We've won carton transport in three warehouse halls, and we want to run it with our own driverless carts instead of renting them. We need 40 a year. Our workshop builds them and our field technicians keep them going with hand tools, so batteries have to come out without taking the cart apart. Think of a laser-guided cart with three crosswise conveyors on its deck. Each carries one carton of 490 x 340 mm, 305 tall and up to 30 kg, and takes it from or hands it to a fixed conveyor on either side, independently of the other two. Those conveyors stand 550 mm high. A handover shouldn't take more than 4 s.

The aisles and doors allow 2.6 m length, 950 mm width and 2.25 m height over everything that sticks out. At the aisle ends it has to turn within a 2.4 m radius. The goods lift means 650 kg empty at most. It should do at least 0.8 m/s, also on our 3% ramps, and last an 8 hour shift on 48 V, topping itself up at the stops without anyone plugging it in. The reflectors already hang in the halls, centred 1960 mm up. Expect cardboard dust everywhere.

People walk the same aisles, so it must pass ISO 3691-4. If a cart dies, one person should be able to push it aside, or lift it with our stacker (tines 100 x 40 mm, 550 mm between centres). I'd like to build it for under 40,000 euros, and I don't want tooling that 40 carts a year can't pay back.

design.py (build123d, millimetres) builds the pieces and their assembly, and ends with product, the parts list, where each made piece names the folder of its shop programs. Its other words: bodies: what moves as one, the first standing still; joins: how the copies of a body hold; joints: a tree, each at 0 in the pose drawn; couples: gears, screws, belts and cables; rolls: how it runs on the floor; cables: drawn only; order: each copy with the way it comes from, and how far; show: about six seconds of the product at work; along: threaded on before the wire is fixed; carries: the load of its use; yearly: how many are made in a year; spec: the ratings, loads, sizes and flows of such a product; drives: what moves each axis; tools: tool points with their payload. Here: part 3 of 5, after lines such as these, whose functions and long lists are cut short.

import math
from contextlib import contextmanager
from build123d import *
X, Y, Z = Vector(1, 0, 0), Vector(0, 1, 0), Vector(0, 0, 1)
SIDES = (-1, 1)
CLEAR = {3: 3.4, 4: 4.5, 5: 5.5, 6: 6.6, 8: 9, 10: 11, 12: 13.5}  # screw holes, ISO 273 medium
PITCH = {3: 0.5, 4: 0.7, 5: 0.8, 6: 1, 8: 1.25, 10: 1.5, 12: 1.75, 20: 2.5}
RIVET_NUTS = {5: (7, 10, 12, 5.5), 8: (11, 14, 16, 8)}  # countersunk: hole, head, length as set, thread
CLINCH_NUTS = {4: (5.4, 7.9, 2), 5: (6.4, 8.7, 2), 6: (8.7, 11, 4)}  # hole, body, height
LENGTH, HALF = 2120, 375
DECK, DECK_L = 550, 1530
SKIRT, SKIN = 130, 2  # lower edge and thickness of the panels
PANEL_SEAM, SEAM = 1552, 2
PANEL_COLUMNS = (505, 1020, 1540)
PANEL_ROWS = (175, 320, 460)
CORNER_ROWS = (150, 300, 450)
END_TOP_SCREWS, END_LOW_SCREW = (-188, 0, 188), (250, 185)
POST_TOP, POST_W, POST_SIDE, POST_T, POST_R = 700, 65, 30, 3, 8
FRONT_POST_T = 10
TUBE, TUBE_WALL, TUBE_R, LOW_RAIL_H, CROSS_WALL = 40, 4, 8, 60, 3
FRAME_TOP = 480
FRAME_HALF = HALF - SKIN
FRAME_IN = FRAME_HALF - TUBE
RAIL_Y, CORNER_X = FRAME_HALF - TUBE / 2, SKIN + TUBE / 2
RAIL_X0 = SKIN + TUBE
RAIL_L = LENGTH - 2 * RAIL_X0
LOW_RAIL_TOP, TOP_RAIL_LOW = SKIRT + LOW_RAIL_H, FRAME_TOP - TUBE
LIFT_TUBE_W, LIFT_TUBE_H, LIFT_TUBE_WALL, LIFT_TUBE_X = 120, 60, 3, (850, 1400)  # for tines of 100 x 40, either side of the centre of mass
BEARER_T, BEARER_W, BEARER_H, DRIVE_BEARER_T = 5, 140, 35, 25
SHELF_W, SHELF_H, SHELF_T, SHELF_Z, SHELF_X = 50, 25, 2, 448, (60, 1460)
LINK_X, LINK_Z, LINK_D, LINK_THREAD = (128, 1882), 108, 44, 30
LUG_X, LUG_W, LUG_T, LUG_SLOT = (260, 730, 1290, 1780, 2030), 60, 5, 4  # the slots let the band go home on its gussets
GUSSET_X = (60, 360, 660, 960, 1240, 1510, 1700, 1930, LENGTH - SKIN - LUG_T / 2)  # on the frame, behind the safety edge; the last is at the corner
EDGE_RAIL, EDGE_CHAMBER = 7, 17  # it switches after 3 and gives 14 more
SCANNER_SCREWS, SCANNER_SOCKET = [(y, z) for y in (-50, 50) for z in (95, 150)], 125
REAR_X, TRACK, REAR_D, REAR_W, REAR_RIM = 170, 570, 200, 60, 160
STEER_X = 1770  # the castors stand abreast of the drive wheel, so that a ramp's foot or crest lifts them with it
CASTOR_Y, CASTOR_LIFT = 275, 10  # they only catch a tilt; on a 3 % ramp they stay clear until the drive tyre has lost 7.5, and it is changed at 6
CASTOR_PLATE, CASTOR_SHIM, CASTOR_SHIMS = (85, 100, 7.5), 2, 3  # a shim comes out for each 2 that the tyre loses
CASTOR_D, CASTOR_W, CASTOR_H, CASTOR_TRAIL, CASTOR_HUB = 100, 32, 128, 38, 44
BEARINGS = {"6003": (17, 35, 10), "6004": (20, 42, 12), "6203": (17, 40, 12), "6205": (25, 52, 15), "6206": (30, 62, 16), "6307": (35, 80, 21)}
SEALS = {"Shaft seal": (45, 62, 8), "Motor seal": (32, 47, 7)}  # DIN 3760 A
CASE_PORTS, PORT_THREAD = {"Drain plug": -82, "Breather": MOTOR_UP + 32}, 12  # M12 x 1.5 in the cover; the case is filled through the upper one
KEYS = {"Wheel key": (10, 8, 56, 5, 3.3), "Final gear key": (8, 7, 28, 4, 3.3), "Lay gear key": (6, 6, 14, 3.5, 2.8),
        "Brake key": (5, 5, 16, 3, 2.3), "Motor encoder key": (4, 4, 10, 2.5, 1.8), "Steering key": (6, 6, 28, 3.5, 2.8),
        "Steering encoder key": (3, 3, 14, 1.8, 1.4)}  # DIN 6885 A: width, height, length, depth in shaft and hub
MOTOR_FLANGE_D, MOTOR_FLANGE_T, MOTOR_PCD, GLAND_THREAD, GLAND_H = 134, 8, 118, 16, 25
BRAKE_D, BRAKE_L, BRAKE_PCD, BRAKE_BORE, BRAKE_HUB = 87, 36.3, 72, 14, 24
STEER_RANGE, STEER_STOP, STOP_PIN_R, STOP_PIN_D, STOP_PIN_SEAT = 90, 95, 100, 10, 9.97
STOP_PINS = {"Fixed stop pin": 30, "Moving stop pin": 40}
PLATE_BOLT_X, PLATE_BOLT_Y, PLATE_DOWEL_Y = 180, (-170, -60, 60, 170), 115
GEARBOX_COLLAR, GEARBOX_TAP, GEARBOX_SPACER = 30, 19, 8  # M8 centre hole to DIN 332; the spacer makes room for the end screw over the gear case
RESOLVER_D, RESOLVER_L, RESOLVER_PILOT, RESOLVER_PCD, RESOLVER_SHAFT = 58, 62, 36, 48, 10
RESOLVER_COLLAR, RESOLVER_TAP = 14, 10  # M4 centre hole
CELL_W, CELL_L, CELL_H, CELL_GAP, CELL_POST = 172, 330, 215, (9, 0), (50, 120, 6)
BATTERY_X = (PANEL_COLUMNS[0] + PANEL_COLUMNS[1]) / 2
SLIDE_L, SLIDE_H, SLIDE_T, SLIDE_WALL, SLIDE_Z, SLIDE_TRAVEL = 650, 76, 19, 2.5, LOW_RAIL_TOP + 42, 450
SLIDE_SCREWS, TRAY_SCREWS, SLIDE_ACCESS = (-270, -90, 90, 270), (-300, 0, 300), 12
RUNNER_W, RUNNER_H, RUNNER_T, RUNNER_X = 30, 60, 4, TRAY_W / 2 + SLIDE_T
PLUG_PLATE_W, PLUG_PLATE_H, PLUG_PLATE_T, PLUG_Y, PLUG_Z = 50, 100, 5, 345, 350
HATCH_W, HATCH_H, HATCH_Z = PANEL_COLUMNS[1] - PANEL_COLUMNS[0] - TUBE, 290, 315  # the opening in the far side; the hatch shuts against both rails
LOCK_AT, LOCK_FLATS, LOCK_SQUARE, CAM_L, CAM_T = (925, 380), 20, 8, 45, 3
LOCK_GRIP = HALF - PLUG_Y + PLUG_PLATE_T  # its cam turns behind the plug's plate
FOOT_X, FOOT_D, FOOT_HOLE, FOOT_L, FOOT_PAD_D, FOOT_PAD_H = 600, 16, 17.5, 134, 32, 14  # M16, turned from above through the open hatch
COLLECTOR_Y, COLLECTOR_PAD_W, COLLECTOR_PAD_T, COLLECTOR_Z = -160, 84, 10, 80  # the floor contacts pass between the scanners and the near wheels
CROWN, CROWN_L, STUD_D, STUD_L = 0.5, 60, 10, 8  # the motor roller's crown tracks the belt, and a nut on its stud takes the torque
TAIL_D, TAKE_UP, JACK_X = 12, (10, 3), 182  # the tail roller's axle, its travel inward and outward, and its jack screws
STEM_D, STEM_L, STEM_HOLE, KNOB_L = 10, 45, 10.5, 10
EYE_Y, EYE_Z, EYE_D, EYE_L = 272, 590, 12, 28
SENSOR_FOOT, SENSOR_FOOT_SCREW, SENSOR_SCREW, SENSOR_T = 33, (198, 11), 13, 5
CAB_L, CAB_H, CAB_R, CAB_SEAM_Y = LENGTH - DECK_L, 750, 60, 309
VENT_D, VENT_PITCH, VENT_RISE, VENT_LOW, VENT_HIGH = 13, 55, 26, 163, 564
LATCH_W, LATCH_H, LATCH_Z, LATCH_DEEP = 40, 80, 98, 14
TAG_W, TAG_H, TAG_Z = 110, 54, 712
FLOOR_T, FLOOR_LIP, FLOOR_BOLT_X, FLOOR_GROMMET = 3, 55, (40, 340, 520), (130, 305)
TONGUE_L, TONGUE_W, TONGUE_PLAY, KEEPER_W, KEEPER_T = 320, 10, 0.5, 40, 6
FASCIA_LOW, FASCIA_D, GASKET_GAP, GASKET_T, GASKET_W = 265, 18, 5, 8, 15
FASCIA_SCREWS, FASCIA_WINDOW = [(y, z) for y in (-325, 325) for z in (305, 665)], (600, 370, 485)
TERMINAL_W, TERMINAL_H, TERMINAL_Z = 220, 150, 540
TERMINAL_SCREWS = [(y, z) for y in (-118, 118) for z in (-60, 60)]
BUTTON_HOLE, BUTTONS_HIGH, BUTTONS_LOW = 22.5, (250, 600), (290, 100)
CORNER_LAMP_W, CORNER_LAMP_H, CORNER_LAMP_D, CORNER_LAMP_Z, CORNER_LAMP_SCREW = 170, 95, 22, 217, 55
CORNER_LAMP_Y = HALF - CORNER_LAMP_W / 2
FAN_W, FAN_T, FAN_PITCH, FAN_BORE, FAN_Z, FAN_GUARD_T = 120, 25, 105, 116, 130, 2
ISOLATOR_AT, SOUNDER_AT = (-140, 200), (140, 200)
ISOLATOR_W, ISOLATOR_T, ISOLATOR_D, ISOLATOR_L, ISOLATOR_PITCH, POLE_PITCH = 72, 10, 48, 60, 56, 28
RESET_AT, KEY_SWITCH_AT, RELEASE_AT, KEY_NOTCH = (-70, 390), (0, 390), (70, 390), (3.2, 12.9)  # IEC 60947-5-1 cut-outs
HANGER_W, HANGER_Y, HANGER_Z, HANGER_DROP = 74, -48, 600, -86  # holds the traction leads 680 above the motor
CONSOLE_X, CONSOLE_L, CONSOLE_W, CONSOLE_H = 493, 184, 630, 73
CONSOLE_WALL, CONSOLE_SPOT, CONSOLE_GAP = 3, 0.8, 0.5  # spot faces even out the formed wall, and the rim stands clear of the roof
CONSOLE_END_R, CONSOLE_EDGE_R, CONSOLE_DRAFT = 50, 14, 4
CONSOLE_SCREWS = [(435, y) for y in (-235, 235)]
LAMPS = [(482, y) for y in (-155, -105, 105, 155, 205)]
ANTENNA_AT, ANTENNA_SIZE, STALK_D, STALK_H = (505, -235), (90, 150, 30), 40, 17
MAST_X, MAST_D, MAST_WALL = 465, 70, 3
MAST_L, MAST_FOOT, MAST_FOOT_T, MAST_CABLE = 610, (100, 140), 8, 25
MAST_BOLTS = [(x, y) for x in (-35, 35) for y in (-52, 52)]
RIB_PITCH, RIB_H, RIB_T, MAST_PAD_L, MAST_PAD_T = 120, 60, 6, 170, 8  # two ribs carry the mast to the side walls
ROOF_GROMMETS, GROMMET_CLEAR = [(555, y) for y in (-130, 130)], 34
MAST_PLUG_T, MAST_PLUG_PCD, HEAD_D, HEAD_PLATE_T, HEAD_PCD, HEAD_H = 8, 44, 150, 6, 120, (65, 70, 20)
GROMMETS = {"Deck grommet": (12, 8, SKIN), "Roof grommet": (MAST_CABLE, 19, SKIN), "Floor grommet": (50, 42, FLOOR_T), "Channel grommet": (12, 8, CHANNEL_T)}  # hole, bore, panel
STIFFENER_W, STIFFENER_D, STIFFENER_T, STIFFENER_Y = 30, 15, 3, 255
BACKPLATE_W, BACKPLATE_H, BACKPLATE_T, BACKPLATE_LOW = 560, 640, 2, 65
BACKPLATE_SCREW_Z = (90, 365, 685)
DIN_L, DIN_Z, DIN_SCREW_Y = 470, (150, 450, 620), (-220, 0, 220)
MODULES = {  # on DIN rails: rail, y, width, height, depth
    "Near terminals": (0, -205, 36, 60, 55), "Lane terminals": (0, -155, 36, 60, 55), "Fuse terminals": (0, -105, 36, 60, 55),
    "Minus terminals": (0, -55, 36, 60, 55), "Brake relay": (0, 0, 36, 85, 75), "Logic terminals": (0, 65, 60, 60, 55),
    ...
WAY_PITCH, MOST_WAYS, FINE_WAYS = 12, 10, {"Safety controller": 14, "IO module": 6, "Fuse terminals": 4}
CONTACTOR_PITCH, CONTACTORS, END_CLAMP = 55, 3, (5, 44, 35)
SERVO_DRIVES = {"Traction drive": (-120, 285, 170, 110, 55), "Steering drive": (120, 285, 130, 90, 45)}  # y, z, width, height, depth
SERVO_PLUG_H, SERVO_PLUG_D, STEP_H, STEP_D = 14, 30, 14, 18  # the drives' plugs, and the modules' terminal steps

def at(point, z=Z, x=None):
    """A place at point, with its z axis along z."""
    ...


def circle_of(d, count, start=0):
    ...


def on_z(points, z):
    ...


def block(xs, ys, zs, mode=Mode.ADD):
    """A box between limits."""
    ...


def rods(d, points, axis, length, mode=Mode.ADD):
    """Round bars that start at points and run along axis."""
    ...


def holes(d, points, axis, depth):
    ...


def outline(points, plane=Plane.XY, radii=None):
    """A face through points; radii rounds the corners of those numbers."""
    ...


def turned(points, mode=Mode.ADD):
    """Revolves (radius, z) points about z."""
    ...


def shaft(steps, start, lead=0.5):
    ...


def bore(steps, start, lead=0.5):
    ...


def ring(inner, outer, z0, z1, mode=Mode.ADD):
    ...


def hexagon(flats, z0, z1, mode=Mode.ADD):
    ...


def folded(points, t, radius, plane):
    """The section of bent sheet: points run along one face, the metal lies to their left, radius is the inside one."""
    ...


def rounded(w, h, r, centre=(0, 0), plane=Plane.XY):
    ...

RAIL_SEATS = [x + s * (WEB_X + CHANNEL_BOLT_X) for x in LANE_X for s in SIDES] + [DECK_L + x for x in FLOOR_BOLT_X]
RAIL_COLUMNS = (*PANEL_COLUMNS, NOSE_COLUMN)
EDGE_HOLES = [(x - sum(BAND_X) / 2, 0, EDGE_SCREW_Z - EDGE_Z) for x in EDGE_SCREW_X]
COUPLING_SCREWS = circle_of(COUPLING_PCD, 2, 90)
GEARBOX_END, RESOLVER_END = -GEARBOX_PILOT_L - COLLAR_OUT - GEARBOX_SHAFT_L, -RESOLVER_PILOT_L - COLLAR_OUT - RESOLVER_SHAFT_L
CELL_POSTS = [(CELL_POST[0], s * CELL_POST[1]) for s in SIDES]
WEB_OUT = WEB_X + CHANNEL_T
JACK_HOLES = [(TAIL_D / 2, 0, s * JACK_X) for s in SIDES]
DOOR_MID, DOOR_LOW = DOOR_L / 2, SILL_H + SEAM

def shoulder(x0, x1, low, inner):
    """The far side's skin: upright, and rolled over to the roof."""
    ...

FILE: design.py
VENTS = ([((k - (3 - row) / 2) * VENT_PITCH, VENT_HIGH + row * VENT_RISE) for row in range(4) for k in range(4 - row)]
         + [((k - 1.5) * VENT_PITCH, VENT_LOW) for k in range(4)] + [(s * VENT_PITCH, VENT_LOW - VENT_RISE) for s in SIDES])


def make_side_cover():
    with BuildPart() as cover:
        shoulder(-DOOR_MID, DOOR_MID, DOOR_LOW, CAB_SEAM_Y + SEAM)
        holes(VENT_D, [(x, HALF, z) for x, z in VENTS], -Y, SKIN)
        extrude(rounded(LATCH_W, LATCH_H, 4, (0, LATCH_Z), Plane.XZ.offset(-HALF)), SKIN, -Y, mode=Mode.SUBTRACT)
    return cover.part


def make_cover_cheek():
    inner, top = CAB_SEAM_Y + SEAM, CAB_H - SKIN
    with BuildPart() as cheek:
        extrude(outline([(inner, DOOR_LOW), (FRAME_HALF, DOOR_LOW), (FRAME_HALF, top), (inner, top)], Plane.YZ, {2: CAB_R - SKIN}), SKIN / 2, both=True)
    return cheek.part


def make_cover_tongue():
    with BuildPart() as tongue:
        extrude(rounded(TONGUE_L, TONGUE_W, 2), SKIN, -Z)
    return tongue.part


def make_cover_gutter():
    with BuildPart() as gutter:  # the cover hangs in it by its tongue
        channel(STIFFENER_W, STIFFENER_D, STIFFENER_T, TONGUE_L / 2 + 10)
    return gutter.part


def make_latch_keeper():
    with BuildPart() as keeper:
        extrude(folded([(-50, 0), (0, 0), (0, LATCH_Z + 15)], KEEPER_T, KEEPER_T, Plane.YZ), KEEPER_W / 2, both=True)
        holes(6, [(0, 0, LATCH_Z - FLOOR_T)], -Y, KEEPER_T)
    return keeper.part


def make_cover_latch():
    with BuildPart() as latch:  # a pull, with the screw that locks the cover in its recess
        extrude(rounded(LATCH_W + 6, LATCH_H + 6, 5), 1.5, Z)
        extrude(rounded(LATCH_W - 0.4, LATCH_H - 0.4, 4), LATCH_DEEP, -Z)
        extrude(rounded(LATCH_W - 6, LATCH_H - 6, 3, plane=Plane.XY.offset(3 - LATCH_DEEP)), LATCH_DEEP, Z, mode=Mode.SUBTRACT)
        holes(7.5, [(0, 0, 0)], -Z, LATCH_DEEP)
    return latch.part


def arch(inset, low, plane=Plane.YZ):
    """The cabinet's section from low up, smaller by inset."""
    half, top = HALF - inset, CAB_H - inset
    return outline([(-half, low), (half, low), (half, top), (-half, top)], plane, {2: CAB_R - inset, 3: CAB_R - inset})


FAN_SCREWS = [(y * FAN_PITCH / 2, z * FAN_PITCH / 2) for y in SIDES for z in SIDES]
ISOLATOR_SCREWS = [(y * ISOLATOR_PITCH / 2, z * ISOLATOR_PITCH / 2) for y in SIDES for z in SIDES]
CORNER_LAMP_SCREWS = [(s * CORNER_LAMP_Y + k * CORNER_LAMP_SCREW, CORNER_LAMP_Z) for s in SIDES for k in SIDES]


def make_end_wall():
    with BuildPart() as wall:
        extrude(arch(SKIN, 0), SKIN, X)
        extrude(rounded(*FASCIA_WINDOW[:2], 20, (0, FASCIA_WINDOW[2]), Plane.YZ), SKIN, X, mode=Mode.SUBTRACT)
        holes(7.1, [(0, y, z) for y, z in FASCIA_SCREWS], X, SKIN)
        holes(BUTTON_HOLE, [(0, y, z) for y, z in (SOUNDER_AT, *((s * BUTTONS_LOW[0], BUTTONS_LOW[1]) for s in SIDES))], X, SKIN)
        holes(ISOLATOR_D + 2, [(0, *ISOLATOR_AT)], X, SKIN)
        holes(CLEAR[4], [(0, ISOLATOR_AT[0] + y, ISOLATOR_AT[1] + z) for y, z in ISOLATOR_SCREWS], X, SKIN)
        holes(FAN_BORE, [(0, 0, FAN_Z)], X, SKIN)
        holes(CLEAR[4], [(0, y, FAN_Z + z) for y, z in FAN_SCREWS] + [(0, y, z) for y, z in CORNER_LAMP_SCREWS], X, SKIN)
        holes(12, [(0, s * CORNER_LAMP_Y, CORNER_LAMP_Z) for s in SIDES], X, SKIN)
    return wall.part


def make_fascia_gasket():
    with BuildPart() as gasket:
        extrude(arch(0, FASCIA_LOW), GASKET_T, X)
        extrude(arch(GASKET_W, FASCIA_LOW + GASKET_W), GASKET_T, X, mode=Mode.SUBTRACT)
    return gasket.part


def make_fascia_rim():
    with BuildPart() as rim:
        extrude(folded([(HALF, FASCIA_LOW), (HALF, CAB_H), (-HALF, CAB_H), (-HALF, FASCIA_LOW)], SKIN, CAB_R - SKIN, Plane.YZ), FASCIA_D + SKIN, X)
    return rim.part


def make_fascia():
    with BuildPart() as fascia:
        extrude(folded([(0, FASCIA_LOW), (FASCIA_D + SKIN, FASCIA_LOW), (FASCIA_D + SKIN, CAB_H)], SKIN, SKIN, Plane.XZ), HALF, both=True)
        extrude(arch(SKIN, FASCIA_LOW), FASCIA_D + SKIN, X, mode=Mode.INTERSECT)
        extrude(rounded(TERMINAL_W, TERMINAL_H, 4, (0, TERMINAL_Z), Plane.YZ), FASCIA_D + SKIN, X, mode=Mode.SUBTRACT)
        holes(CLEAR[4], [(FASCIA_D, y, TERMINAL_Z + z) for y, z in TERMINAL_SCREWS], X, SKIN)
        holes(CLEAR[5], [(FASCIA_D, y, z) for y, z in FASCIA_SCREWS], X, SKIN)
        holes(BUTTON_HOLE, [(FASCIA_D, s * BUTTONS_HIGH[0], BUTTONS_HIGH[1]) for s in SIDES], X, SKIN)
        holes(BUTTON_HOLE, [(FASCIA_D, y, z) for y, z in (RESET_AT, KEY_SWITCH_AT, RELEASE_AT)], X, SKIN)
        (y, z), (wide, high) = KEY_SWITCH_AT, KEY_NOTCH
        block((FASCIA_D, FASCIA_D + SKIN), (y - wide / 2, y + wide / 2), (z, z + high), Mode.SUBTRACT)
    return fascia.part


def make_name_plate():
    with BuildPart() as plate:
        extrude(rounded(TAG_W, TAG_H, 3), 1, Z)
    return plate.part


def channel(w, deep, t, half):
    extrude(outline([(w / 2, 0), (w / 2, deep), (w / 2 - t, deep), (w / 2 - t, t), (t - w / 2, t), (t - w / 2, deep), (-w / 2, deep), (-w / 2, 0)], Plane.YZ), half, both=True)


def make_wall_stiffener():
    middle = BACKPLATE_LOW + BACKPLATE_H / 2
    with BuildPart() as stiffener:
        channel(STIFFENER_W, STIFFENER_D, STIFFENER_T, BACKPLATE_H / 2)
        holes(CLINCH_NUTS[6][0], [(z - middle, 0, 0) for z in BACKPLATE_SCREW_Z], Z, STIFFENER_T)
    return stiffener.part


def make_mast_rib():
    with BuildPart() as rib:
        extrude(arch(SKIN, CAB_H - SKIN - RIB_H), RIB_T / 2, both=True)
    return rib.part

def make_cable_hanger():
    half, top = HANGER_W / 2, CAB_H - SKIN - HANGER_Z
    with BuildPart() as hanger:
        extrude(outline([(-half, -half), (half, -half), (half, top), (-half, top)], radii={0: 20, 1: 20}), FLOOR_T, -Z)
        holes(GROMMETS["Floor grommet"][0], [(0, 0, 0)], -Z, FLOOR_T)
    return hanger.part


def make_mast_pad():
    with BuildPart() as pad:
        extrude(rounded(RIB_PITCH - RIB_T, MAST_PAD_L, 3), MAST_PAD_T, -Z)
        holes(GROMMET_CLEAR, [(0, 0, 0)], -Z, MAST_PAD_T)
        holes(8, on_z(MAST_BOLTS, 0), -Z, MAST_PAD_T)
    return pad.part


def console_body(inset, below):
    """The console's shape, smaller by inset, and run on below the roof."""
    lean = math.tan(math.radians(CONSOLE_DRAFT))
    top, shrink = CONSOLE_H - inset, inset * math.hypot(1, lean)
    section = lambda w: [(shrink - w / 2 - below * lean, -below), (w / 2 - shrink + below * lean, -below), (w / 2 - shrink - top * lean, top), (shrink - w / 2 + top * lean, top)]
    with BuildPart() as body:
        extrude(outline(section(CONSOLE_W), Plane.YZ, {2: CONSOLE_END_R - inset, 3: CONSOLE_END_R - inset}), CONSOLE_L, both=True)
        extrude(outline(section(CONSOLE_L), Plane.XZ), CONSOLE_W, both=True, mode=Mode.INTERSECT)
        walls = body.faces().filter_by(lambda f: abs(f.normal_at().X) > 0.9)
        fillet([e for wall in walls for e in wall.edges() if e.center().Z > 0.01 - below], CONSOLE_EDGE_R - inset)
    return body.part


CONSOLE_HOLES = {MAST_D + 2: [(MAST_X, 0)], BUTTON_HOLE: LAMPS, 16.5: [ANTENNA_AT], CLEAR[5]: CONSOLE_SCREWS}
CONSOLE_SPOTS = {31: LAMPS, STALK_D + 1: [ANTENNA_AT], 11: CONSOLE_SCREWS}


def make_console():
    with BuildPart() as console:
        add(console_body(0, -CONSOLE_GAP))
        add(console_body(CONSOLE_WALL, 1), mode=Mode.SUBTRACT)
        for d, points in CONSOLE_HOLES.items():
            holes(d, [(x - CONSOLE_X, y, CONSOLE_H) for x, y in points], -Z, CONSOLE_WALL + 1)
        for d, points in CONSOLE_SPOTS.items():
            holes(d, [(x - CONSOLE_X, y, CONSOLE_H) for x, y in points], -Z, CONSOLE_SPOT)
    return console.part


def make_console_standoff():
    high = CONSOLE_H - CONSOLE_WALL
    with BuildPart() as standoff:
        hexagon(10, 0, high)
        rods(5, [(0, 0, 0)], -Z, 8)
        holes(5, [(0, 0, high)], -Z, 12)
    return standoff.part


def make_antenna_stalk():
    with BuildPart() as stalk:
        shaft([(STALK_D, STALK_H)], 0, 1)
        bore([(16.5, STALK_H)], 0)
    return stalk.part


def make_antenna():
    with BuildPart() as antenna:
        extrude(rounded(*ANTENNA_SIZE[:2], 14), ANTENNA_SIZE[2], Z)
        fillet(antenna.edges().group_by(Axis.Z)[-1], 6)
        rods(16, [(0, 0, 0)], -Z, STALK_H + 12)
    return antenna.part


def make_antenna_nut():
    with BuildPart() as nut:
        hexagon(22, 0, 5)
        holes(16, [(0, 0, 0)], Z, 5)
    return nut.part


def make_mast():
    with BuildPart() as mast:
        ring(MAST_D - 2 * MAST_WALL, MAST_D, 0, MAST_L)
    return mast.part


def make_mast_foot():
    with BuildPart() as foot:
        extrude(rounded(*MAST_FOOT, 12), MAST_FOOT_T, Z)
        holes(GROMMET_CLEAR, [(0, 0, 0)], Z, MAST_FOOT_T)
        holes(CLEAR[8], on_z(MAST_BOLTS, 0), Z, MAST_FOOT_T)
    return foot.part


def make_mast_plug():
    with BuildPart() as plug:
        ring(MAST_CABLE, MAST_D - 2, 0, MAST_PLUG_T)
        holes(6, on_z(circle_of(MAST_PLUG_PCD, 4, 45), 0), Z, MAST_PLUG_T)
    return plug.part


def make_head_plate():
    with BuildPart() as plate:
        ring(MAST_CABLE, HEAD_D, 0, HEAD_PLATE_T)
        holes(CLEAR[6], on_z(circle_of(MAST_PLUG_PCD, 4, 45) + circle_of(HEAD_PCD, 4), 0), Z, HEAD_PLATE_T)
    return plate.part


def make_navigation_head():
    base, window, cap = HEAD_H
    with BuildPart() as head:
        shaft([(HEAD_D, base), (40, base + window), (HEAD_D - 20, base + window + cap)], 0, 4)
        holes(64, [(0, 0, 0)], Z, 12)  # its socket lies in this recess
        rods(14, [(0, 0, 2)], Z, 10)
        holes(6, on_z(circle_of(HEAD_PCD, 4), 0), Z, 12)
    return head.part


def make_navigation_window():
    with BuildPart() as window:
        ring(HEAD_D - 36, HEAD_D - 30, HEAD_H[0], HEAD_H[0] + HEAD_H[1])
    return window.part


# ---------------------------------------------------------------- control gear

def servo_screws(name):
    _, _, w, h, _ = SERVO_DRIVES[name]
    return [(u * (w / 2 + 7), v * (h / 2 - 12)) for u in SIDES for v in SIDES]


DIN_SCREWS = [(y, z) for y in DIN_SCREW_Y for z in DIN_Z]
SERVO_SCREWS = [(y + u, z + v) for name, (y, z, *_) in SERVO_DRIVES.items() for u, v in servo_screws(name)]


def make_backplate():
    with BuildPart() as plate:
        extrude(rounded(BACKPLATE_W, BACKPLATE_H, 6, (0, BACKPLATE_LOW + BACKPLATE_H / 2)), BACKPLATE_T, Z)
        holes(CLEAR[6], [(s * STIFFENER_Y, z, 0) for s in SIDES for z in BACKPLATE_SCREW_Z], Z, BACKPLATE_T)
        holes(CLINCH_NUTS[5][0], on_z(DIN_SCREWS, 0), Z, BACKPLATE_T)
        holes(CLINCH_NUTS[4][0], on_z(SERVO_SCREWS, 0), Z, BACKPLATE_T)
    return plate.part


def make_din_rail():
    half = [(12.5, 1), (12.5, 7.5), (17.5, 7.5), (17.5, 6.5), (13.5, 6.5), (13.5, 0)]  # EN 60715, 35 x 7.5
    with BuildPart() as rail:
        extrude(outline(half + [(-y, z) for y, z in half[::-1]], Plane.YZ), DIN_L / 2, both=True)
        holes(CLEAR[5], [(y, 0, 0) for y in DIN_SCREW_Y], Z, 1)
    return rail.part


def ways(name):
    """Where the terminals lie along a row of that module or drive."""
    w = (MODULES | SERVO_DRIVES)[name][2]
    count = FINE_WAYS.get(name, min(w // WAY_PITCH, MOST_WAYS))
    return [(k - (count - 1) / 2) * w / count for k in range(count)]


def on_din_foot(w, h, side):
    """A body with that side, on a foot that clips behind the rail's lips."""
    half = [(17.55, 7.5), (17.55, 6.45), (16.7, 6.45), (17.6, 4.5), (h / 2, 4.5), *side]
    extrude(outline(half + [(-y, z) for y, z in half[::-1]], Plane.YZ), w / 2, both=True)


def make_end_clamp():
    w, h, deep = END_CLAMP
    with BuildPart() as clamp:
        on_din_foot(w, h, [(h / 2, deep - 10), (h / 2 - 10, deep)])
    return clamp.part


def din_module(name):
    """A housing with a terminal step above and below."""
    _, _, w, h, deep = MODULES[name]
    with BuildPart() as module:
        on_din_foot(w, h, [(h / 2, deep - STEP_D), (h / 2 - STEP_H, deep - STEP_D), (h / 2 - STEP_H, deep)])
        holes(5, [(u, s * (h - STEP_H) / 2, deep - STEP_D) for u in ways(name) for s in SIDES], -Z, 6)
    return module.part


def servo_drive(name):
    _, _, w, h, deep = SERVO_DRIVES[name]
    with BuildPart() as drive:
        extrude(rounded(w + 28, h, 3), 5, Z)
        block((-w / 2, w / 2), (-h / 2, h / 2), (5, deep))
        with Locations((0, 0, deep)), GridLocations(12, 0, int(w // 12) - 1, 1):  # cooling fins
            Box(7, h, 20, mode=Mode.SUBTRACT)
        block((-w / 2, w / 2), (-h / 2 - SERVO_PLUG_H, h / 2 + SERVO_PLUG_H), (5, SERVO_PLUG_D))
        holes(5, [(u, s * (h + SERVO_PLUG_H) / 2, SERVO_PLUG_D) for u in ways(name) for s in SIDES], -Z, 6)
        holes(CLEAR[4], on_z(servo_screws(name), 0), Z, 5)
    return drive.part


def make_terminal():
    with BuildPart() as terminal:
        extrude(rounded(TERMINAL_W + 34, TERMINAL_H + 20, 8), 10, Z)
        extrude(rounded(TERMINAL_W - 1, TERMINAL_H - 1, 4), 40, -Z)
        block((-95, 25), (-45, 45), (9, 10), Mode.SUBTRACT)  # display
        with Locations((68, 0, 10)), GridLocations(20, 24, 3, 4):
            Box(15, 18, 3)
        holes(4, on_z(TERMINAL_SCREWS, 0), Z, 9)
    return terminal.part


def panel_device(collar, high, deep):
    """The body of a device for a 22 mm hole."""
    with BuildPart() as body:
        shaft([(21, -15), (22, 0), (collar, high)], -deep, 1)
    return body.part


def make_stop_button():
    return panel_device(29.5, 20, 47)


def make_stop_button_head():
    with BuildPart() as head:
        rods(40, [(0, 0, 20)], Z, 19)
        fillet(head.edges().group_by(Axis.Z)[-1], 9)
    return head.part


def make_signal_lamp():
    return panel_device(29.5, 6, 36)


def make_sounder():
    with BuildPart() as sounder:
        add(panel_device(30, 10, 42))
        holes(3, on_z(circle_of(14, 6), 10), -Z, 3)
    return sounder.part


def make_push_button():
    with BuildPart() as button:
        add(panel_device(29.5, 11, 47))
        ring(23, 24, 9, 11, Mode.SUBTRACT)
    return button.part


def make_key_switch():
    with BuildPart() as switch:
        add(panel_device(29.5, 20, 47))
        block((0.1 - KEY_NOTCH[0] / 2, KEY_NOTCH[0] / 2 - 0.1), (0, KEY_NOTCH[1] - 0.3), (0.2 - SKIN, 0))  # its lug lies in the hole's notch
        block((-1.2, 1.2), (-5, 5), (8, 20), Mode.SUBTRACT)
    return switch.part


def make_isolator():
    with BuildPart() as isolator:
        extrude(rounded(ISOLATOR_W, ISOLATOR_W, 5), ISOLATOR_T, Z)
        shaft([(ISOLATOR_D, ISOLATOR_T + 4)], -ISOLATOR_L, 1)
        extrude(rounded(14, 56, 6, plane=Plane.XY.offset(ISOLATOR_T + 4)), 18, Z)
        holes(4, on_z(ISOLATOR_SCREWS, 0), Z, ISOLATOR_T)
    return isolator.part


def make_panel_nut():
    with BuildPart() as nut:
        ring(22, 29, 0, 6)
        holes(3, on_z(circle_of(30, 8), 0), Z, 6)
    return nut.part


def make_corner_lamp():
    with BuildPart() as lamp:
        extrude(rounded(CORNER_LAMP_W, CORNER_LAMP_H, 5), CORNER_LAMP_D, Z)
        fillet(lamp.edges().group_by(Axis.Z)[-1], 3)
        extrude(rounded(CORNER_LAMP_W - 40, CORNER_LAMP_H - 40, 12, plane=Plane.XY.offset(CORNER_LAMP_D)), 3, Z)
        holes(4, [(s * CORNER_LAMP_SCREW, 0, 0) for s in SIDES], Z, 10)
    return lamp.part


def make_fan_frame():
    with BuildPart() as frame:
        extrude(rounded(FAN_W, FAN_W, 6), FAN_T, Z)
        holes(FAN_BORE, [(0, 0, 0)], Z, FAN_T)
        shaft([(42, 3.4), (8, 18)], 0, 0)
        for size in ((FAN_W - 1, 4), (4, FAN_W - 1)):
            extrude(rounded(*size, 1), 3.4, Z)
        holes(4.3, on_z(FAN_SCREWS, 0), Z, FAN_T)
    return frame.part


def make_fan_rotor():
    with BuildPart() as rotor:
        rods(42, [(0, 0, 3.6)], Z, FAN_T - 4.2)
        with Locations((0, 0, 14)), PolarLocations(37, 7):
            Box(35, 28, 1.5, rotation=(38, 0, 0))
        holes(8.1, [(0, 0, 0)], Z, 18.2)
    return rotor.part


def make_fan_guard():
    with BuildPart() as guard:
        for d in range(FAN_W, 20, -18):
            ring(d - 4, d, 0, FAN_GUARD_T)
        with Locations((0, 0, FAN_GUARD_T / 2)), PolarLocations(0, 2, 45, 180):
            Box(FAN_PITCH * math.sqrt(2), 3, FAN_GUARD_T)
        rods(10, on_z(FAN_SCREWS, 0), Z, FAN_GUARD_T)
        holes(CLEAR[4], on_z(FAN_SCREWS, 0), Z, FAN_GUARD_T)
    return guard.part


def make_fan_filter():
    with BuildPart() as grille:
        extrude(rounded(FAN_W + 6, FAN_W + 6, 8), 10, Z)
        with GridLocations(0, 11, 1, 8):
            Box(90, 7, 30, mode=Mode.SUBTRACT)
        holes(4, on_z(FAN_SCREWS, 0), Z, 10)
    return grille.part


# ---------------------------------------------------------------- standard parts

CAP_HEADS = {3: (5.5, 2.5), 4: (7, 3), 5: (8.5, 4), 6: (10, 5), 8: (13, 6), 10: (16, 8), 12: (18, 10)}  # ISO 4762: head, key
BUTTON_HEADS = {3: (5.7, 2), 4: (7.6, 2.5), 5: (9.5, 3), 6: (10.5, 4), 8: (14, 5)}  # ISO 7380
NUTS = {8: (13, 6.8, 9.2), 20: (30, 18, 24)}  # ISO 7040: flats, hexagon's height, whole height


def shank(d, length):
    lead = min(0.12 * d, 0.6)
    turned([(0, 0), (0, -length), (d / 2 - lead, -length), (d / 2, lead - length), (d / 2, 0)])


def cap_screw(d, length):
    head, key = CAP_HEADS[d]
    with BuildPart() as screw:
        shank(d, length)
        turned([(0, 0), (head / 2, 0), (head / 2, 0.9 * d), (head / 2 - 0.1 * d, d), (0, d)])
        hexagon(key, 0.45 * d, d, Mode.SUBTRACT)
    return screw.part


def button_screw(d, length):
    head, key = BUTTON_HEADS[d]
    with BuildPart() as screw:
        shank(d, length)
        turned([(0, 0), (head / 2, 0), (head / 2, 0.08 * d), (0.45 * head, 0.22 * d), (0.2 * head + 0.3, 0.55 * d), (0, 0.55 * d)])
        hexagon(key, 0.2 * d, d, Mode.SUBTRACT)
    return screw.part


def set_screw(d, length):
    with BuildPart() as screw:
        shank(d, length)
        hexagon(d / 2, -0.6 * d, 0, Mode.SUBTRACT)
    return screw.part


def lock_nut(d):
    flats, high, whole = NUTS[d]
    with BuildPart() as nut:
        hexagon(flats, 0, high)
        turned([(0, high), (0.47 * flats, high), (0.4 * flats, whole), (0, whole)])
        holes(d, [(0, 0, 0)], Z, whole)
    return nut.part


def make_roller_nut():
    with BuildPart() as nut:
        hexagon(16, 0, 5)
        holes(STUD_D, [(0, 0, 0)], Z, 5)
    return nut.part


def rivet_nut(d):
    """As set in a wall of the frame, with its neck folded to a collar."""
    hole, head, length, thread = RIVET_NUTS[d]
    r, collar, neck = hole / 2, 0.65 * hole, d / 2 + 0.4
    with BuildPart() as nut:
        turned([(neck, 0), (head / 2, 0), (r, r - head / 2), (r, -TUBE_WALL), (collar, -TUBE_WALL), (collar, -TUBE_WALL - 1.5), (r, -TUBE_WALL - 1.5),
                (r, -length), (d / 2, -length), (d / 2, thread - length), (neck, thread - length)])
    return nut.part


def clinch_nut(d):
    hole, body, high = CLINCH_NUTS[d]
    with BuildPart() as nut:
        shaft([(hole, 0), (body, high)], -0.9, 0)
        holes(d, [(0, 0, high)], -Z, high + 0.9)
    return nut.part


def washer(inner, outer, high):
    with BuildPart() as disc:
        ring(inner, outer, 0, high)
    return disc.part


def dowel(d, length):
    with BuildPart() as pin:
        shaft([(d, length)], 0, d / 10)
    return pin.part


def key(name):
    width, high, length, *_ = KEYS[name]
    with BuildPart() as parallel:
        with BuildSketch():
            SlotOverall(length, width)
        extrude(amount=high)
    return parallel.part


def inner_ring(size):
    d, outer, wide = BEARINGS[size]
    return washer(d, d + 0.32 * (outer - d), wide)


def outer_ring(size):
    d, outer, wide = BEARINGS[size]
    with BuildPart() as race:
        ring(d + 0.32 * (outer - d) + 0.1, outer, 0.3, wide - 0.3)  # balls and seals
        ring(outer - 0.3 * (outer - d), outer, 0, wide)
    return race.part


def wheel_bearing_balls(size, play, mode):
    d, outer, wide = BEARINGS[size]
    with Locations((0, 0, wide / 2)):
        Torus((d + outer) / 4 - 1, 0.28 * wide + play, mode=mode)


def wheel_inner_ring(size):
    with BuildPart() as race:
        add(inner_ring(size))
        wheel_bearing_balls(size, 0, Mode.ADD)
    return race.part


def wheel_outer_ring(size):
    with BuildPart() as race:
        add(outer_ring(size))
        wheel_bearing_balls(size, 0.05, Mode.SUBTRACT)
    return race.part


def grommet(hole, inner, panel):
    with BuildPart() as rubber:
        shaft([(hole + 2, -panel), (hole, 0), (hole + 4, 2)], -panel - 2, 0.7)
        holes(inner, [(0, 0, 2)], -Z, panel + 4)
    return rubber.part


def make_motor_gland():
    with BuildPart() as gland:
        shaft([(GLAND_THREAD, 5.5), (21.2, GLAND_H)], -8, 1)
        hexagon(19, 0, 3.5)
        holes(10, [(0, 0, -8)], Z, GLAND_H + 8)
    return gland.part


# ---------------------------------------------------------------- parts list

S235, SHEET, C45, ALLOY, FREE_CUT = "mild steel S235", "steel DC01", "steel C45", "alloy steel 42CrMo4", "free-cutting steel 11SMnPb30"
STAINLESS, ALUMINIUM, ACETAL = "stainless steel 304", "aluminium 6061-T6", "acetal (POM)"
GREY, DECK_GREY, YELLOW, BLACK = "#3b3e43 paint", "#6b6f78 paint", "#e8c80a paint", "#1a1a1c plastic"
DARK, LIGHT, BELT_GREEN = "#2f3236 plastic", "#c4c6c8 plastic", "#3f5860 paint"

MADE = {
    (S235, GREY): ["Lower rail", "Upper rail", "Upright", "Corner upright", "End cross member", "Lower cross member", "Drive bearer", "Lifting tube",
                   "End beam", "Wheel bearer", "Castor pad", "Collector pad", "Foot boss", "Battery runner", "Cable shelf", "Front post", "Far corner post", "Near corner post",
                   "Scanner bracket", "Front scanner bracket", "Fork top", "Fork cheek", "Battery tray", "Battery rod", "Battery clamp", "Tray handle", "Plug plate",
                   "Conveyor channel", "Rear conveyor channel", "Jack lug", "Mast", "Mast foot", "Mast plug", "Head plate", "Bumper gusset"],
    (SHEET, GREY): ["Side panel", "Far side panel", "Battery hatch", "Nose panel", "Rear panel", "Front panel"],
    (SHEET, BELT_GREEN): ["Stop flap"],
    (SHEET, DECK_GREY): ["Rear deck cover", "Middle deck cover", "Front deck cover"],
    (SHEET, YELLOW): ["Cabinet hood", "Far cabinet side", "Near cabinet side", "End wall",
                      "Side cover", "Cover cheek", "Cover tongue", "Fascia", "Fascia rim"],
    (S235, YELLOW): ["Far bumper band", "Near bumper band", "Bumper lug", "Cabinet floor", "Latch keeper", "Cover gutter", "Wall stiffener", "Mast rib", "Mast pad", "Cable hanger"],
    (S235, "zinc steel"): ["Drive plate", "Pinion guard", "Gearbox spacer", "Steering pinion washer", "Encoder pinion washer"],
    (S235, "blackened steel"): ["Stop finger"],
    ("galvanised steel DX51D", "zinc steel"): ["Backplate", "Castor shim"],
    (FREE_CUT, "zinc steel"): ["Inner spacer", "Outer spacer", "Conveyor tie"],
    (C45, "blackened steel"): ["Rear axle", "Rotor hub", "End shield", "Hub washer", "Wheel sleeve", "Rotor sleeve", "Encoder pinion"],
    (ALLOY, "blackened steel"): ["Wheel shaft", "Layshaft", "Rotor shaft", "Lay gear", "Final gear", "Ring gear", "Steering pinion"],
    (C45, GREY): ["Drive hub"],
    (ALUMINIUM, "aluminium"): ["Rear hub", "Gear case", "Gear cover", "Motor case", "Guide bracket"],
    ("aluminium 5052-H32", "aluminium"): ["Name plate"],
    (STAINLESS, "stainless steel"): ["Guide rail", "Guide stem", "Sensor bracket"],
    ("stainless steel 303", "stainless steel"): ["Stop shaft"],
    (ACETAL, BLACK): ["Antenna stalk"],
    ("ABS", "#e8c80a plastic"): ["Console"],
    ("foam", "black rubber"): ["Fascia gasket"],  # cellular EPDM
    ("FR4", "green plastic"): ["Lane board"],
}
PIECES = {name: {"folder": name.lower().replace(" ", "_"), "material": material, "finish": finish} for (material, finish), names in MADE.items() for name in names}
for side in ("Far", "Near"):
    PIECES[f"{side} bumper band"]["inside"] = GREY


def threads(d, points, axis, length, male=False, pitch=None):
    return [{"male": male, "d": d, "pitch": pitch or PITCH[d], "from": list(p), "to": list(Vector(p) + axis * length)} for p in points]


def buy(sold_as, *parts, **words):
    """A bought unit; each of its parts is (name, material, finish, grams) and its threads."""
    for name, material, finish, grams, *tapped in parts:
        PIECES[name] = {"bought": sold_as, "material": material, "finish": finish, "grams": grams, **words, **({"threads": sum(tapped, [])} if tapped else {})}


ORIGIN = [(0, 0, 0)]
for size in ("6003", "6004", "6203", "6205"):
    PIECES |= {f"Bearing {size} {part} ring": {"bought": f"BEARING {size}"} for part in ("inner", "outer")}
for part in ("inner", "outer"):
    PIECES[f"Bearing 6205 {part} ring"]["clearance"] = "C4"  # 6205-2RS C4, as in conveyor idlers: they run free in the rear hub's tight seats
buy("deep groove ball bearing 6206-2RS, 30 x 62 x 16", ("Bearing 6206 inner ring", "steel", "steel", 65), ("Bearing 6206 outer ring", "steel", "steel", 135))
buy("deep groove ball bearing 6307-2RS, 35 x 80 x 21", ("Bearing 6307 inner ring", "steel", "steel", 150), ("Bearing 6307 outer ring", "steel", "steel", 310))
for name, (d, outer, wide) in SEALS.items():
    buy(f"rotary shaft seal {d} x {outer} x {wide}, type A, nbr", (name, "rubber NBR", "black rubber", outer // 3))
buy("screw plug M12 x 1.5 with hexagon socket and sealing ring", ("Drain plug", "steel", "zinc steel", 14, threads(PORT_THREAD, ORIGIN, -Z, 10.5, True, 1.5)))
buy("gearbox breather M12 x 1.5 with baffle and sealing ring", ("Breather", "brass", "brass", 24, threads(PORT_THREAD, ORIGIN, -Z, 8, True, 1.5)))
for name, (width, high, length, *_) in KEYS.items():
    buy(f"parallel key DIN6885 A {width} x {high} x {length}, steel C45", (name, C45, "steel", max(round(width * high * length * 0.0073), 1)))
buy("shim ring DIN988 17 x 24 x 2", ("Layshaft shim", "steel", "steel", 4))
buy("shim ring DIN988 30 x 42 x 2", ("Wheel shaft shim", "steel", "steel", 11))
buy("press-on tyre 200 x 60, polyurethane on a steel band, 600 kg", ("Rear tyre", "polyurethane", "#33302d rubber", 1400))
buy("press-on tyre 250 x 80, polyurethane on a steel band, 1000 kg", ("Drive tyre", "polyurethane", "#33302d rubber", 2900))
buy("swivel castor, top plate 100 x 85, wheel 100 x 32 polyurethane, 150 kg",
    ("Castor plate", "steel", "zinc steel", 295), ("Castor fork", "steel", "zinc steel", 304), ("Castor wheel", "polyurethane", "#33302d rubber", 198))
buy("frameless brushless motor 85 x 23, 2.4 N m rated, parallel winding for 3000 rpm at 48 V, 750 W, with Hall sensors",
    ("Stator stack", "electrical steel M270-35A", "steel", 440), ("Stator winding", "copper", "copper", 55), ("Magnet rotor", "steel", "nickel", 191))
buy("spring-applied brake 4 N m, 24 V 20 W, with self-returning hand release and release monitoring switch",
    ("Brake body", "steel", "zinc steel", 820, threads(3, on_z(COUPLING_SCREWS, BRAKE_L), -Z, 8)), ("Brake disc", "steel", "blackened steel", 80),
    ("Brake lever", "steel", "zinc steel", 80), ("Brake switch", "PBT", BLACK, 10))
buy("safety encoder 58 mm with its own bearings, keyed hollow shaft 12 and stator coupling, sine and cosine, 1024 lines, PL d, 5 V",
    ("Motor encoder", "aluminium", DARK, 110), ("Encoder disc", "steel", "steel", 35), ("Encoder coupling", "stainless spring steel 301", "stainless steel", 6))
PIECES["Encoder coupling"]["flexible"] = True
buy("sealed crossed roller slewing bearing 80 x 165 x 22, rings counterbored from opposite sides, static 50.9 kN", ("Slewing inner ring", "steel", "steel", 1200), ("Slewing outer ring", "steel", "steel", 1400))
buy("servo motor 48 V 200 W, 0.64 N m, with planetary gearbox 80:1, 40 N m rated, square flange 76, keyed shaft 22 x 36 with M8 centre hole",
    ("Steering motor", "steel", DARK, 2600), ("Steering output", "steel", "steel", 1100, threads(8, [(0, 0, GEARBOX_END)], Z, GEARBOX_TAP)), ("Steering rotor", "steel", "steel", 300))
for name, length in STOP_PINS.items():
    buy(f"hardened dowel pin {STOP_PIN_D} m6 x {length}, steel, ISO 8734", (name, "hardened steel, 60 HRC", "steel", round(0.62 * length)))
buy("multi-turn absolute safety encoder 58 mm, keyed shaft 10 x 20 with M4 centre hole, CANopen Safety, PL d, 24 V 1 W",
    ("Steering encoder", "aluminium", "aluminium", 300, threads(4, on_z(circle_of(RESOLVER_PCD, 3, 30), 0), Z, 8)),
    ("Steering encoder shaft", "steel", "steel", 60, threads(4, [(0, 0, RESOLVER_END)], Z, RESOLVER_TAP)))
buy("sealed lead-acid traction battery 12 V 100 Ah", ("Battery", "PP", "#55585c plastic", 30000, threads(6, on_z(CELL_POSTS, CELL_H + CELL_POST[2]), -Z, 10)))
buy("self-adhesive rigid PVC strip 30 x 3, 200 long", ("Battery packing", "PVC", BLACK, 25))
buy("levelling foot M16 x 120, rigid steel pad 32, hexagon socket 8 in its upper end",
    ("Battery foot", "steel", "zinc steel", 273, threads(FOOT_D, [(0, 0, FOOT_PAD_H)], Z, FOOT_L - FOOT_PAD_H, True, 2)))
buy("heavy-duty ball-bearing slide 76 x 19, 650 long, 450 travel, locks in and out, 200 kg a pair",
    ("Slide rail", "steel", "zinc steel", 1150), ("Slide member", "steel", "zinc steel", 1450))
buy("weld-on hinge 10 x 50, 18 kg a pair", ("Hinge pin", "steel", GREY, 20), ("Hinge socket", "steel", GREY, 13))
buy("bolt-down battery fuse 80 A 80 V DC, 90 between its holes", ("Battery fuse", "copper", "nickel", 70))
buy("push-on insulating cover for a bolt-down battery fuse", ("Fuse cover", "rubber EPDM", "black rubber", 35))
buy("tubular cable lug 16 mm2, M6", ("Cable lug", "copper", "nickel", 7))
buy("push-on insulating cover for an 18 mm battery post with its lug", ("Terminal cover", "rubber EPDM", "black rubber", 12))
buy("battery connector pair, two poles, keyed, 120 A", ("Battery plug", "PC", "#2a58a8 plastic", 150))
buy("charging collector with two sprung shoes, 60 V 40 A",
    ("Charge collector", "PA6", DARK, 700), ("Charge shoe", "copper", "copper", 300))
buy("safety laser scanner, 190 degrees, 24 V 17 W",
    ("Scanner", "aluminium", "#44474c paint", 3900, threads(6, [(0, y, z) for y, z in SCANNER_SCREWS], -X, 12)), ("Scanner window", "PC", BLACK, 300))
buy("navigation laser scanner, 360 degrees, 24 V 25 W",
    ("Navigation head", "aluminium", "#44474c paint", 2900, threads(6, on_z(circle_of(HEAD_PCD, 4), 0), Z, 12)), ("Navigation window", "PC", BLACK, 100))
buy("safety edge 26 x 30 on a flat aluminium rail, 2090 long, 14 overtravel, 24 V", ("Safety edge", "aluminium", "#2f3236 rubber", 1600, threads(5, EDGE_HOLES, Y, EDGE_RAIL - 0.5)))
buy("optical data link M30, 24 V 1 W", ("Optical link", "PBT", BLACK, 60, threads(LINK_THREAD, ORIGIN, -Z, 14, True, 1.5)))
buy("lock nut M30 x 1.5, nylon", ("Link nut", "PA6", BLACK, 3, threads(LINK_THREAD, ORIGIN, Z, 5, pitch=1.5)))
buy("conveyor roller 50 x 314, ball bearings, sprung 11 mm hexagon axle", ("Roller shell", "steel", "zinc steel", 600), ("Roller axle", "steel", "zinc steel", 340))
buy("crowned motor roller 50 x 314, brushless 24 V 40 W, planetary gearbox 20:1, 2.2 N m rated, 5 N m peak, with its controller",
    ("Motor roller shell", "steel", "zinc steel", 600), ("Motor roller core", "steel", "zinc steel", 1200, threads(STUD_D, [(0, 0, WEB_OUT)], Z, STUD_L, True, 1)))
buy("crowned tail roller 50 x 314, ball bearings, 12 mm axle cross-tapped M5",
    ("Tail roller shell", "steel", "zinc steel", 600), ("Tail roller axle", "steel", "zinc steel", 380, threads(5, JACK_HOLES, -X, TAIL_D)))
buy("endless elastic conveyor belt 310 x 2, 1420 long", ("Belt", "rubber", "#3f5860 rubber", 1010))  # slack once the tail roller is 9 inward
buy("flanged bush 12 x 14 x 4, polymer", ("Stop bush", ACETAL, LIGHT, 1))
buy("self-locking worm gear motor of the seat adjuster kind, 24 V 25 W, 20 rpm, 3 N m, holds 20 N m, hollow D shaft 12, with Hall sensor",
    ("Stop motor", "zinc", "zinc steel", 430), ("Stop motor output", "steel", "steel", 90))
buy("knurled thumb screw M5 x 10", ("Guide knob", "steel", BLACK, 6, threads(5, ORIGIN, -Z, KNOB_L, True)))
buy("diffuse photocell M12 with background suppression, 24 V 0.5 W, with lead", ("Edge photocell", "brass", "nickel", 30, threads(EYE_D, ORIGIN, -Z, EYE_L - 6, True, 1)))
buy("diffuse photocell 40 x 40 with background suppression, 24 V 1 W, with lead", ("Presence photocell", "PBT", LIGHT, 60, threads(3, [(s * SENSOR_SCREW, 0, 0) for s in SIDES], Z, 8)))
buy("open corrugated carton 490 x 340 x 305", ("Carton", "card", "#a08268 paint", 450), prop=True)
buy("flush pull 40 x 80, nylon", ("Cover latch", "PA6", BLACK, 21))
buy("hexagon standoff M5 x 70, male and female", ("Console standoff", "steel", "zinc steel", 45, threads(5, ORIGIN, -Z, 8, True), threads(5, [(0, 0, CONSOLE_H - CONSOLE_WALL)], -Z, 12)))
buy("low-profile vehicle antenna 2.4 GHz with M16 stud", ("Antenna", "ASA", "#2c3634 plastic", 280, threads(16, [(0, 0, -STALK_H)], -Z, 12, True, 1.5)))
buy("lock nut M16 x 1.5", ("Antenna nut", "brass", "nickel", 9, threads(16, ORIGIN, Z, 5, pitch=1.5)))
buy("top-hat rail EN 60715, 35 x 7.5, 470 long", ("DIN rail", "steel", "zinc steel", 175))
buy("end clamp for DIN rail, 5 wide, with a spring clip", ("End clamp", "PA6", "#8a8d90 plastic", 5))
for name, sold_as, grams in (
        ("Near terminals", "two-deck signal terminal blocks for DIN rail, 3 cables of 4 cores", 70), ("Far terminals", "three-deck signal terminal blocks for DIN rail, 5 cables, 36 cores", 160),
        ("Fuse terminals", "fuse terminal blocks for DIN rail, 80 V DC, with fuses of 32, 10, 16 and 10 A", 110), ("Minus terminals", "bridged terminal blocks for DIN rail, 3 ways of 16 mm2 76 A", 110),
        ("Lane terminals", "24 V distribution block for DIN rail, two poles, three outlets with 8 A fuses", 90),
        ("Logic terminals", "24 V distribution block for DIN rail, two poles, nine outlets with 2 and 4 A fuses", 150),
        ("Bus terminals", "CAN distribution block for DIN rail, three outlets with bus and 24 V, with a 120 ohm terminator", 70),
        ("Main fuse", "fuse holder for DIN rail with 63 A 80 V DC fuse", 200), ("Contactor", "safety contactor for DIN rail, 63 A DC, coil 24 V 5 W", 520),
        ("Precharge module", "precharge module for DIN rail, 10 ohm 50 W with a force-guided relay, coil 24 V 1 W", 210),
        ("Brake relay", "safety relay for DIN rail, two force-guided contacts 6 A, coil 24 V 2 W", 190),
        ("Logic converter", "DC converter for DIN rail, 48 V to 24 V 10 A", 650), ("Conveyor converter", "DC converter for DIN rail, 48 V to 24 V 20 A, delayed start", 1400),
        ("Vehicle computer", "vehicle controller for DIN rail, two CANopen ports with 120 ohm terminators, Ethernet and four serial ports, 24 V 15 W", 900), ("Radio", "radio modem for DIN rail, 24 V 4 W", 300),
        ("Safety controller", "safety controller for DIN rail with drive monitors and encoder supply, 32 inputs, 16 outputs, 24 V 9 W", 640), ("IO module", "I/O module for DIN rail, 16 outputs, 24 V 3 W", 280)):
    buy(sold_as, (name, "PC", LIGHT, grams))
buy("servo drive 48 V, 25 A rated, 50 A peak, with safe torque off and a 24 V logic inlet", ("Traction drive", "aluminium", DARK, 1100))
buy("servo drive 48 V, 8 A rated, 16 A peak, with safe torque off, a 120 ohm CAN terminator and a 24 V logic inlet", ("Steering drive", "aluminium", DARK, 550))
buy("operator terminal with keypad, 24 V 6 W", ("Terminal", "ABS", DARK, 950, threads(4, on_z(TERMINAL_SCREWS, 0), Z, 9)))
COLLAR = threads(22, ORIGIN, -Z, 15, True, 1.5)
buy("emergency stop button 22 mm, two break contacts, 24 V 6 A", ("Stop button", "PA6", "#e8c80a plastic", 55, COLLAR), ("Stop button head", "PA6", "#c0281e plastic", 15))
buy("flat LED signal lamp 22 mm, 24 V 0.5 W", ("Signal lamp", "PC", "#4a3c1c plastic", 18, COLLAR))
buy("quarter-turn lock 22 mm with key-locking wing knob and detents, grip 35",
    ("Hatch lock", "zinc", BLACK, 60, COLLAR), ("Hatch knob", "zinc", BLACK, 55, threads(6, [(0, 0, 0.2 - LOCK_GRIP - CAM_T)], Z, 11.8)))
buy("flat cam 45 for a quarter-turn lock, square 8", ("Hatch cam", "steel", "zinc steel", 23))
buy("sounder 22 mm, 24 V 0.5 W", ("Sounder", "PA6", BLACK, 25, COLLAR))
buy("push button 22 mm, two make contacts, 24 V 6 A", ("Push button", "PA6", "#2a58a8 plastic", 45, COLLAR))
buy("key switch 22 mm, automatic and manual, two contacts, 24 V 6 A", ("Key switch", "PA6", BLACK, 75, COLLAR))
buy("battery isolator switch with flange 72 x 72, 100 A DC", ("Isolator", "PA6", "#c0281e plastic", 260, threads(4, on_z(ISOLATOR_SCREWS, 0), Z, ISOLATOR_T)))
buy("ring nut M22 x 1.5", ("Panel nut", "PA6", BLACK, 2, threads(22, ORIGIN, Z, 6, pitch=1.5)))
buy("LED direction lamp 170 x 95, 24 V 3 W", ("Corner lamp", "PC", BLACK, 260, threads(4, [(s * CORNER_LAMP_SCREW, 0, 0) for s in SIDES], Z, 10)))
buy("fan 120 x 25 with brushless motor, 24 V 3 W, 2000 rpm", ("Fan frame", "PBT", BLACK, 102), ("Fan rotor", "PBT", BLACK, 70))
buy("wire finger guard 120", ("Fan guard", "steel", "chrome", 35))
buy("fan grille 120 with filter mat and threaded inserts", ("Fan filter", "ABS", BLACK, 70, threads(4, on_z(FAN_SCREWS, 0), Z, 10)))
for name, (hole, inner, panel) in GROMMETS.items():
    buy(f"rubber grommet {hole} x {inner} x {panel}", (name, "rubber EPDM", "black rubber", hole // 5), flexible=True)
for d, (hole, _, length, thread) in RIVET_NUTS.items():
    buy(f"blind rivet nut M{d}, countersunk head, knurled body {hole}, sheet 1.5-4.5, steel",
        (f"Rivet nut M{d}", "steel", "zinc steel", {5: 2, 8: 6}[d], threads(d, [(0, 0, thread - length)], -Z, thread)), set=True)
for name, sold_as in (*((f"Clinch nut M{d}", f"CLINCH M{d}") for d in CLINCH_NUTS), ("Roller nut", "ISO4035 M10x1"), ("Motor gland", "GLAND M16"),
                      ("Board standoff", "STANDOFF M3x16"), ("Fascia standoff", "STANDOFF M5x25"), ("Axle washer", "ISO7089 M20")):
    PIECES[name] = {"bought": sold_as}
STANDARDS = {"Cap screw": "ISO4762", "Button screw": "ISO7380", "Set screw": "ISO4026", "Lock nut": "ISO7040", "Dowel": "ISO2338"}


# ---------------------------------------------------------------- the bench: places, bodies, joins and the order of assembly

PLACES, BODIES, JOINS, ORDER = {}, {"chassis": []}, [], []
JOINTS, COUPLES, DRIVES = [], [], []
BENCH = [(Location(), "chassis", ORDER)]  # the frame, body and list of steps that new copies go to


def listed(vector):
    return [round(v, 4) + 0 for v in vector]


def point(p=(0, 0, 0)):
    """A point of the bench's frame, in the vehicle's."""
    return (BENCH[-1][0] * Pos(p)).position


def heading(way):
    return point(way) - point()


@contextmanager
def station(place=Location(), body=None):
    frame, outer_body, steps = BENCH[-1]
    BENCH.append((frame * place, body or outer_body, steps))
    yield
    BENCH.pop()


def way_in(way, travel):
    """way is a direction, or a list of moves from the piece's place outward."""
    return {"path": [listed(heading(move)) for move in way]} if isinstance(way, list) else {"from": listed(heading(way)), "travel": travel}


@contextmanager
def group(name, way, travel=None, place=Location(), body=None):
    """What is put inside is built aside, and then comes in from way."""
    frame, outer_body, outer_steps = BENCH[-1]
    step, steps = {"put": ["@" + name], **way_in(way, travel)}, []
    BENCH.append((frame * place, body or outer_body, steps))
    yield
    BENCH.pop()
    outer_steps += [{"group": name, "steps": steps}, step]


def last(name, back=0):
    return f"{name}-{len(PLACES[name]) - back}"

def put(parts, places=Location(), way=None, travel=40, **joins):
    """One step of assembly for each way that the copies come from: their own +z, if none is given.

    parts is a name, or for a unit a list of (name, body) or (name, body, place within it); joins name the copies that the first part is joined to.
    """
    frame, body, steps = BENCH[-1]
    parts = [(parts, None)] if isinstance(parts, str) else parts
    batches, firsts = {}, []
    for place in [places] if isinstance(places, Location) else places:
        copies = []
        for name, own_body, *within in parts:
            PLACES.setdefault(name, []).append(frame * place * (within[0] if within else Location()))
            copies.append(last(name))
            BODIES.setdefault(own_body or body, []).append(copies[-1])
        JOINS.extend([copies[0], other, kind] for kind, others in joins.items() for other in ([others] if isinstance(others, str) else others))
        route = way_in(way or (place * Pos(Z)).position - place.position, travel)
        batches.setdefault(str(route), {"put": [], **route})["put"] += copies
        firsts.append(copies[0])
    steps += batches.values()
    return firsts


def fasten(kind, size, points, way, travel, path=None, **joins):
    """All screws are set with medium-strength thread locker, and all nuts on screws and rods have a nylon insert."""
    name = f"{kind} {size}"
    PIECES[name] = {"bought": f"{STANDARDS[kind]} {size}"}
    return put(name, [at(p, way) for p in points], path, travel, **joins)


def caps(d, length, points, way, path=None):
    return fasten("Cap screw", f"M{d}x{length}", points, way, length + 5, path)


def buttons(d, length, points, way):
    return fasten("Button screw", f"M{d}x{length}", points, way, length + 5)


def nuts(d, points, way):
    return fasten("Lock nut", f"M{d}", points, way, 35)


def dowels(d, length, points, way, into):
    return fasten("Dowel", f"{d}x{length}", points, way, length + 5, press=into)


def rivet_nuts(d, points, way, into):
    put(f"Rivet nut M{d}", [at(p, way) for p in points], travel=20, stake=into)


def clinch_nuts(d, points, way, into):
    put(f"Clinch nut M{d}", [at(p, way) for p in points], travel=6, press=into)


def bearing(size, z, inner_body, outer_body, way, travel, **joins):
    put([(f"Bearing {size} inner ring", inner_body), (f"Bearing {size} outer ring", outer_body)], Pos(0, 0, z), way, travel, **joins)


def joint(name, on, centre, axis, kind="hinge", **words):
    """The body of that name moves on the body on."""
    JOINTS.append({"name": name, "type": kind, "on": on, "moves": name, "at": listed(point(centre)), "axis": listed(heading(axis)), **words})


def drive(name, fixed, moving, rated, peak, speed, brake=False):
    DRIVES.append({"joint": name, "by": [last(fixed), last(moving)], "rated": rated, "peak": peak, "speed": speed, "brake": brake})


def gears(follows, driver, ratio, wheel, driving_wheel, **words):
    COUPLES.append({"follows": follows, "drive": driver, "ratio": ratio, "between": [last(wheel), last(driving_wheel)], **words})


def on_key(name, d, middle):
    return at((d / 2 - KEYS[name][3], 0, middle), X, Z)


SIDE_NAMES, END_NAMES = {-1: "near", 1: "far"}, {-1: "rear", 1: "front"}
COLLECTOR_AT = (LIFT_TUBE_X[1] + (LIFT_TUBE_W + COLLECTOR_PAD_W) / 2, COLLECTOR_Y, COLLECTOR_Z)
PLUG_PLACE = at((BATTERY_X + (HATCH_W - PLUG_PLATE_W) / 2, PLUG_Y, PLUG_Z), Y, -X)  # on the upright, just inside the hatch


def weld_frame():
    """MIG welded in a jig, drilled as one, then powder coated."""
    low, high = SKIRT + LOW_RAIL_H / 2, FRAME_TOP - TUBE / 2
    rails = put("Lower rail", Pos(RAIL_X0, -RAIL_Y, low))
    members = put("Lower cross member", [at((x, 0, low), Z, Y) for x in PANEL_COLUMNS[:2]], travel=70, weld=rails)
    rails += put("Lower rail", Pos(RAIL_X0, RAIL_Y, low), Y, weld=members)
    put("Lifting tube", [at((x, 0, SKIRT - LIFT_TUBE_H / 2), Z, Y) for x in LIFT_TUBE_X], -Z, weld=rails)
    put("Collector pad", Pos(COLLECTOR_AT), -Z, weld=last("Lifting tube"))
    put("Foot boss", Pos(FOOT_X, RAIL_Y, SKIRT), -Z, weld=rails[1])
    put("Wheel bearer", Pos(REAR_X, 0, LOW_RAIL_TOP), weld=rails)
    for s in SIDES:
        with group(f"{END_NAMES[s]} runner", Z, 40, Pos(BATTERY_X + s * RUNNER_X, 0, LOW_RAIL_TOP)):
            runner = put("Battery runner", at((0, 0, 0), Z, Y * -s), weld=rails)
            clinch_nuts(5, [(s * RUNNER_T, y, SLIDE_Z - LOW_RAIL_TOP) for y in SLIDE_SCREWS], X * s, runner)
    uppers, corners = [], {s: [] for s in SIDES}
    for s, rail in zip(SIDES, rails):
        uprights = put("Upright", [at((x, s * RAIL_Y, LOW_RAIL_TOP), X, Z) for x in PANEL_COLUMNS], Z, weld=rail)
        uppers += put("Upper rail", Pos(RAIL_X0, s * RAIL_Y, high), weld=uprights)
        for end in SIDES:
            corners[end] += put("Corner upright", at((LENGTH / 2 + end * (LENGTH / 2 - CORNER_X), s * RAIL_Y, SKIRT), X * end, Z), weld=[rail, uppers[-1]])
        put("Cable shelf", at((sum(SHELF_X) / 2, s * (FRAME_IN - SHELF_W), SHELF_Z), Z, X * s), weld=uppers[-1])
        put("Front post", at((DECK_L - SEAM - FRONT_POST_T, s * (HALF - (POST_W + SKIN) / 2), FRAME_TOP), X, Y), Z, weld=uppers[-1])
    for end in SIDES:
        put("End cross member", at((LENGTH / 2 + end * (LENGTH / 2 - CORNER_X), 0, high), Z, Y * -end), travel=50, weld=corners[end])
        put("Drive bearer", at((STEER_X + end * PLATE_BOLT_X, 0, FRAME_TOP - DRIVE_BEARER_T / 2), Z, Y * end), travel=50, weld=uppers)
        put("End beam", at((LENGTH / 2 + end * (LENGTH / 2 - SKIN), 0, SKIRT), Z, X * -end), X * end, 110, weld=corners[end])
    for s, rail, corner in zip(SIDES, rails, corners[1]):
        put("Castor pad", at((STEER_X, s * CASTOR_Y, CASTOR_H + CASTOR_LIFT + CASTOR_SHIMS * CASTOR_SHIM), Z, X * s), -Z, weld=rail)
        for x in GUSSET_X:
            put("Bumper gusset", at((x, s * RAIL_Y, SKIRT), X * s, Y * s), -Z, weld=rail if x < RAIL_X0 + RAIL_L else corner)
    put("Plug plate", PLUG_PLACE, -X, weld=last("Upright", 1))


def set_rivet_nuts():
    low, middle, high = PANEL_ROWS
    for k, s in enumerate(SIDES, 1):
        y = s * FRAME_HALF
        for rail, z, seats, face, way in ((f"Lower rail-{k}", low, LUG_X, SKIRT, -Z), (f"Upper rail-{k}", high, RAIL_SEATS, FRAME_TOP, Z)):
            rivet_nuts(5, [(x, y, z) for x in RAIL_COLUMNS], Y * s, rail)
            rivet_nuts(8, [(x, s * RAIL_Y, face) for x in seats], way, rail)
        for n, x in enumerate(PANEL_COLUMNS, 3 * k - 2):
            rivet_nuts(5, [(x, y, middle)], Y * s, f"Upright-{n}")
        for n, end in enumerate(SIDES, 2 * k - 1):
            rivet_nuts(5, [(LENGTH / 2 + end * (LENGTH / 2 - CORNER_X), y, z) for z in PANEL_ROWS], Y * s, f"Corner upright-{n}")
            rivet_nuts(5, [(LENGTH / 2 + end * (LENGTH / 2 - SKIN), s * RAIL_Y, z) for z in CORNER_ROWS], X * end, f"Corner upright-{n}")
    for k, end in enumerate(SIDES, 1):
        x = LENGTH / 2 + end * (LENGTH / 2 - SKIN)
        rivet_nuts(5, [(x, y, high) for y in END_TOP_SCREWS], X * end, f"End cross member-{k}")
        rivet_nuts(5, [(x, s * END_LOW_SCREW[0], END_LOW_SCREW[1]) for s in SIDES], X * end, f"End beam-{k}")
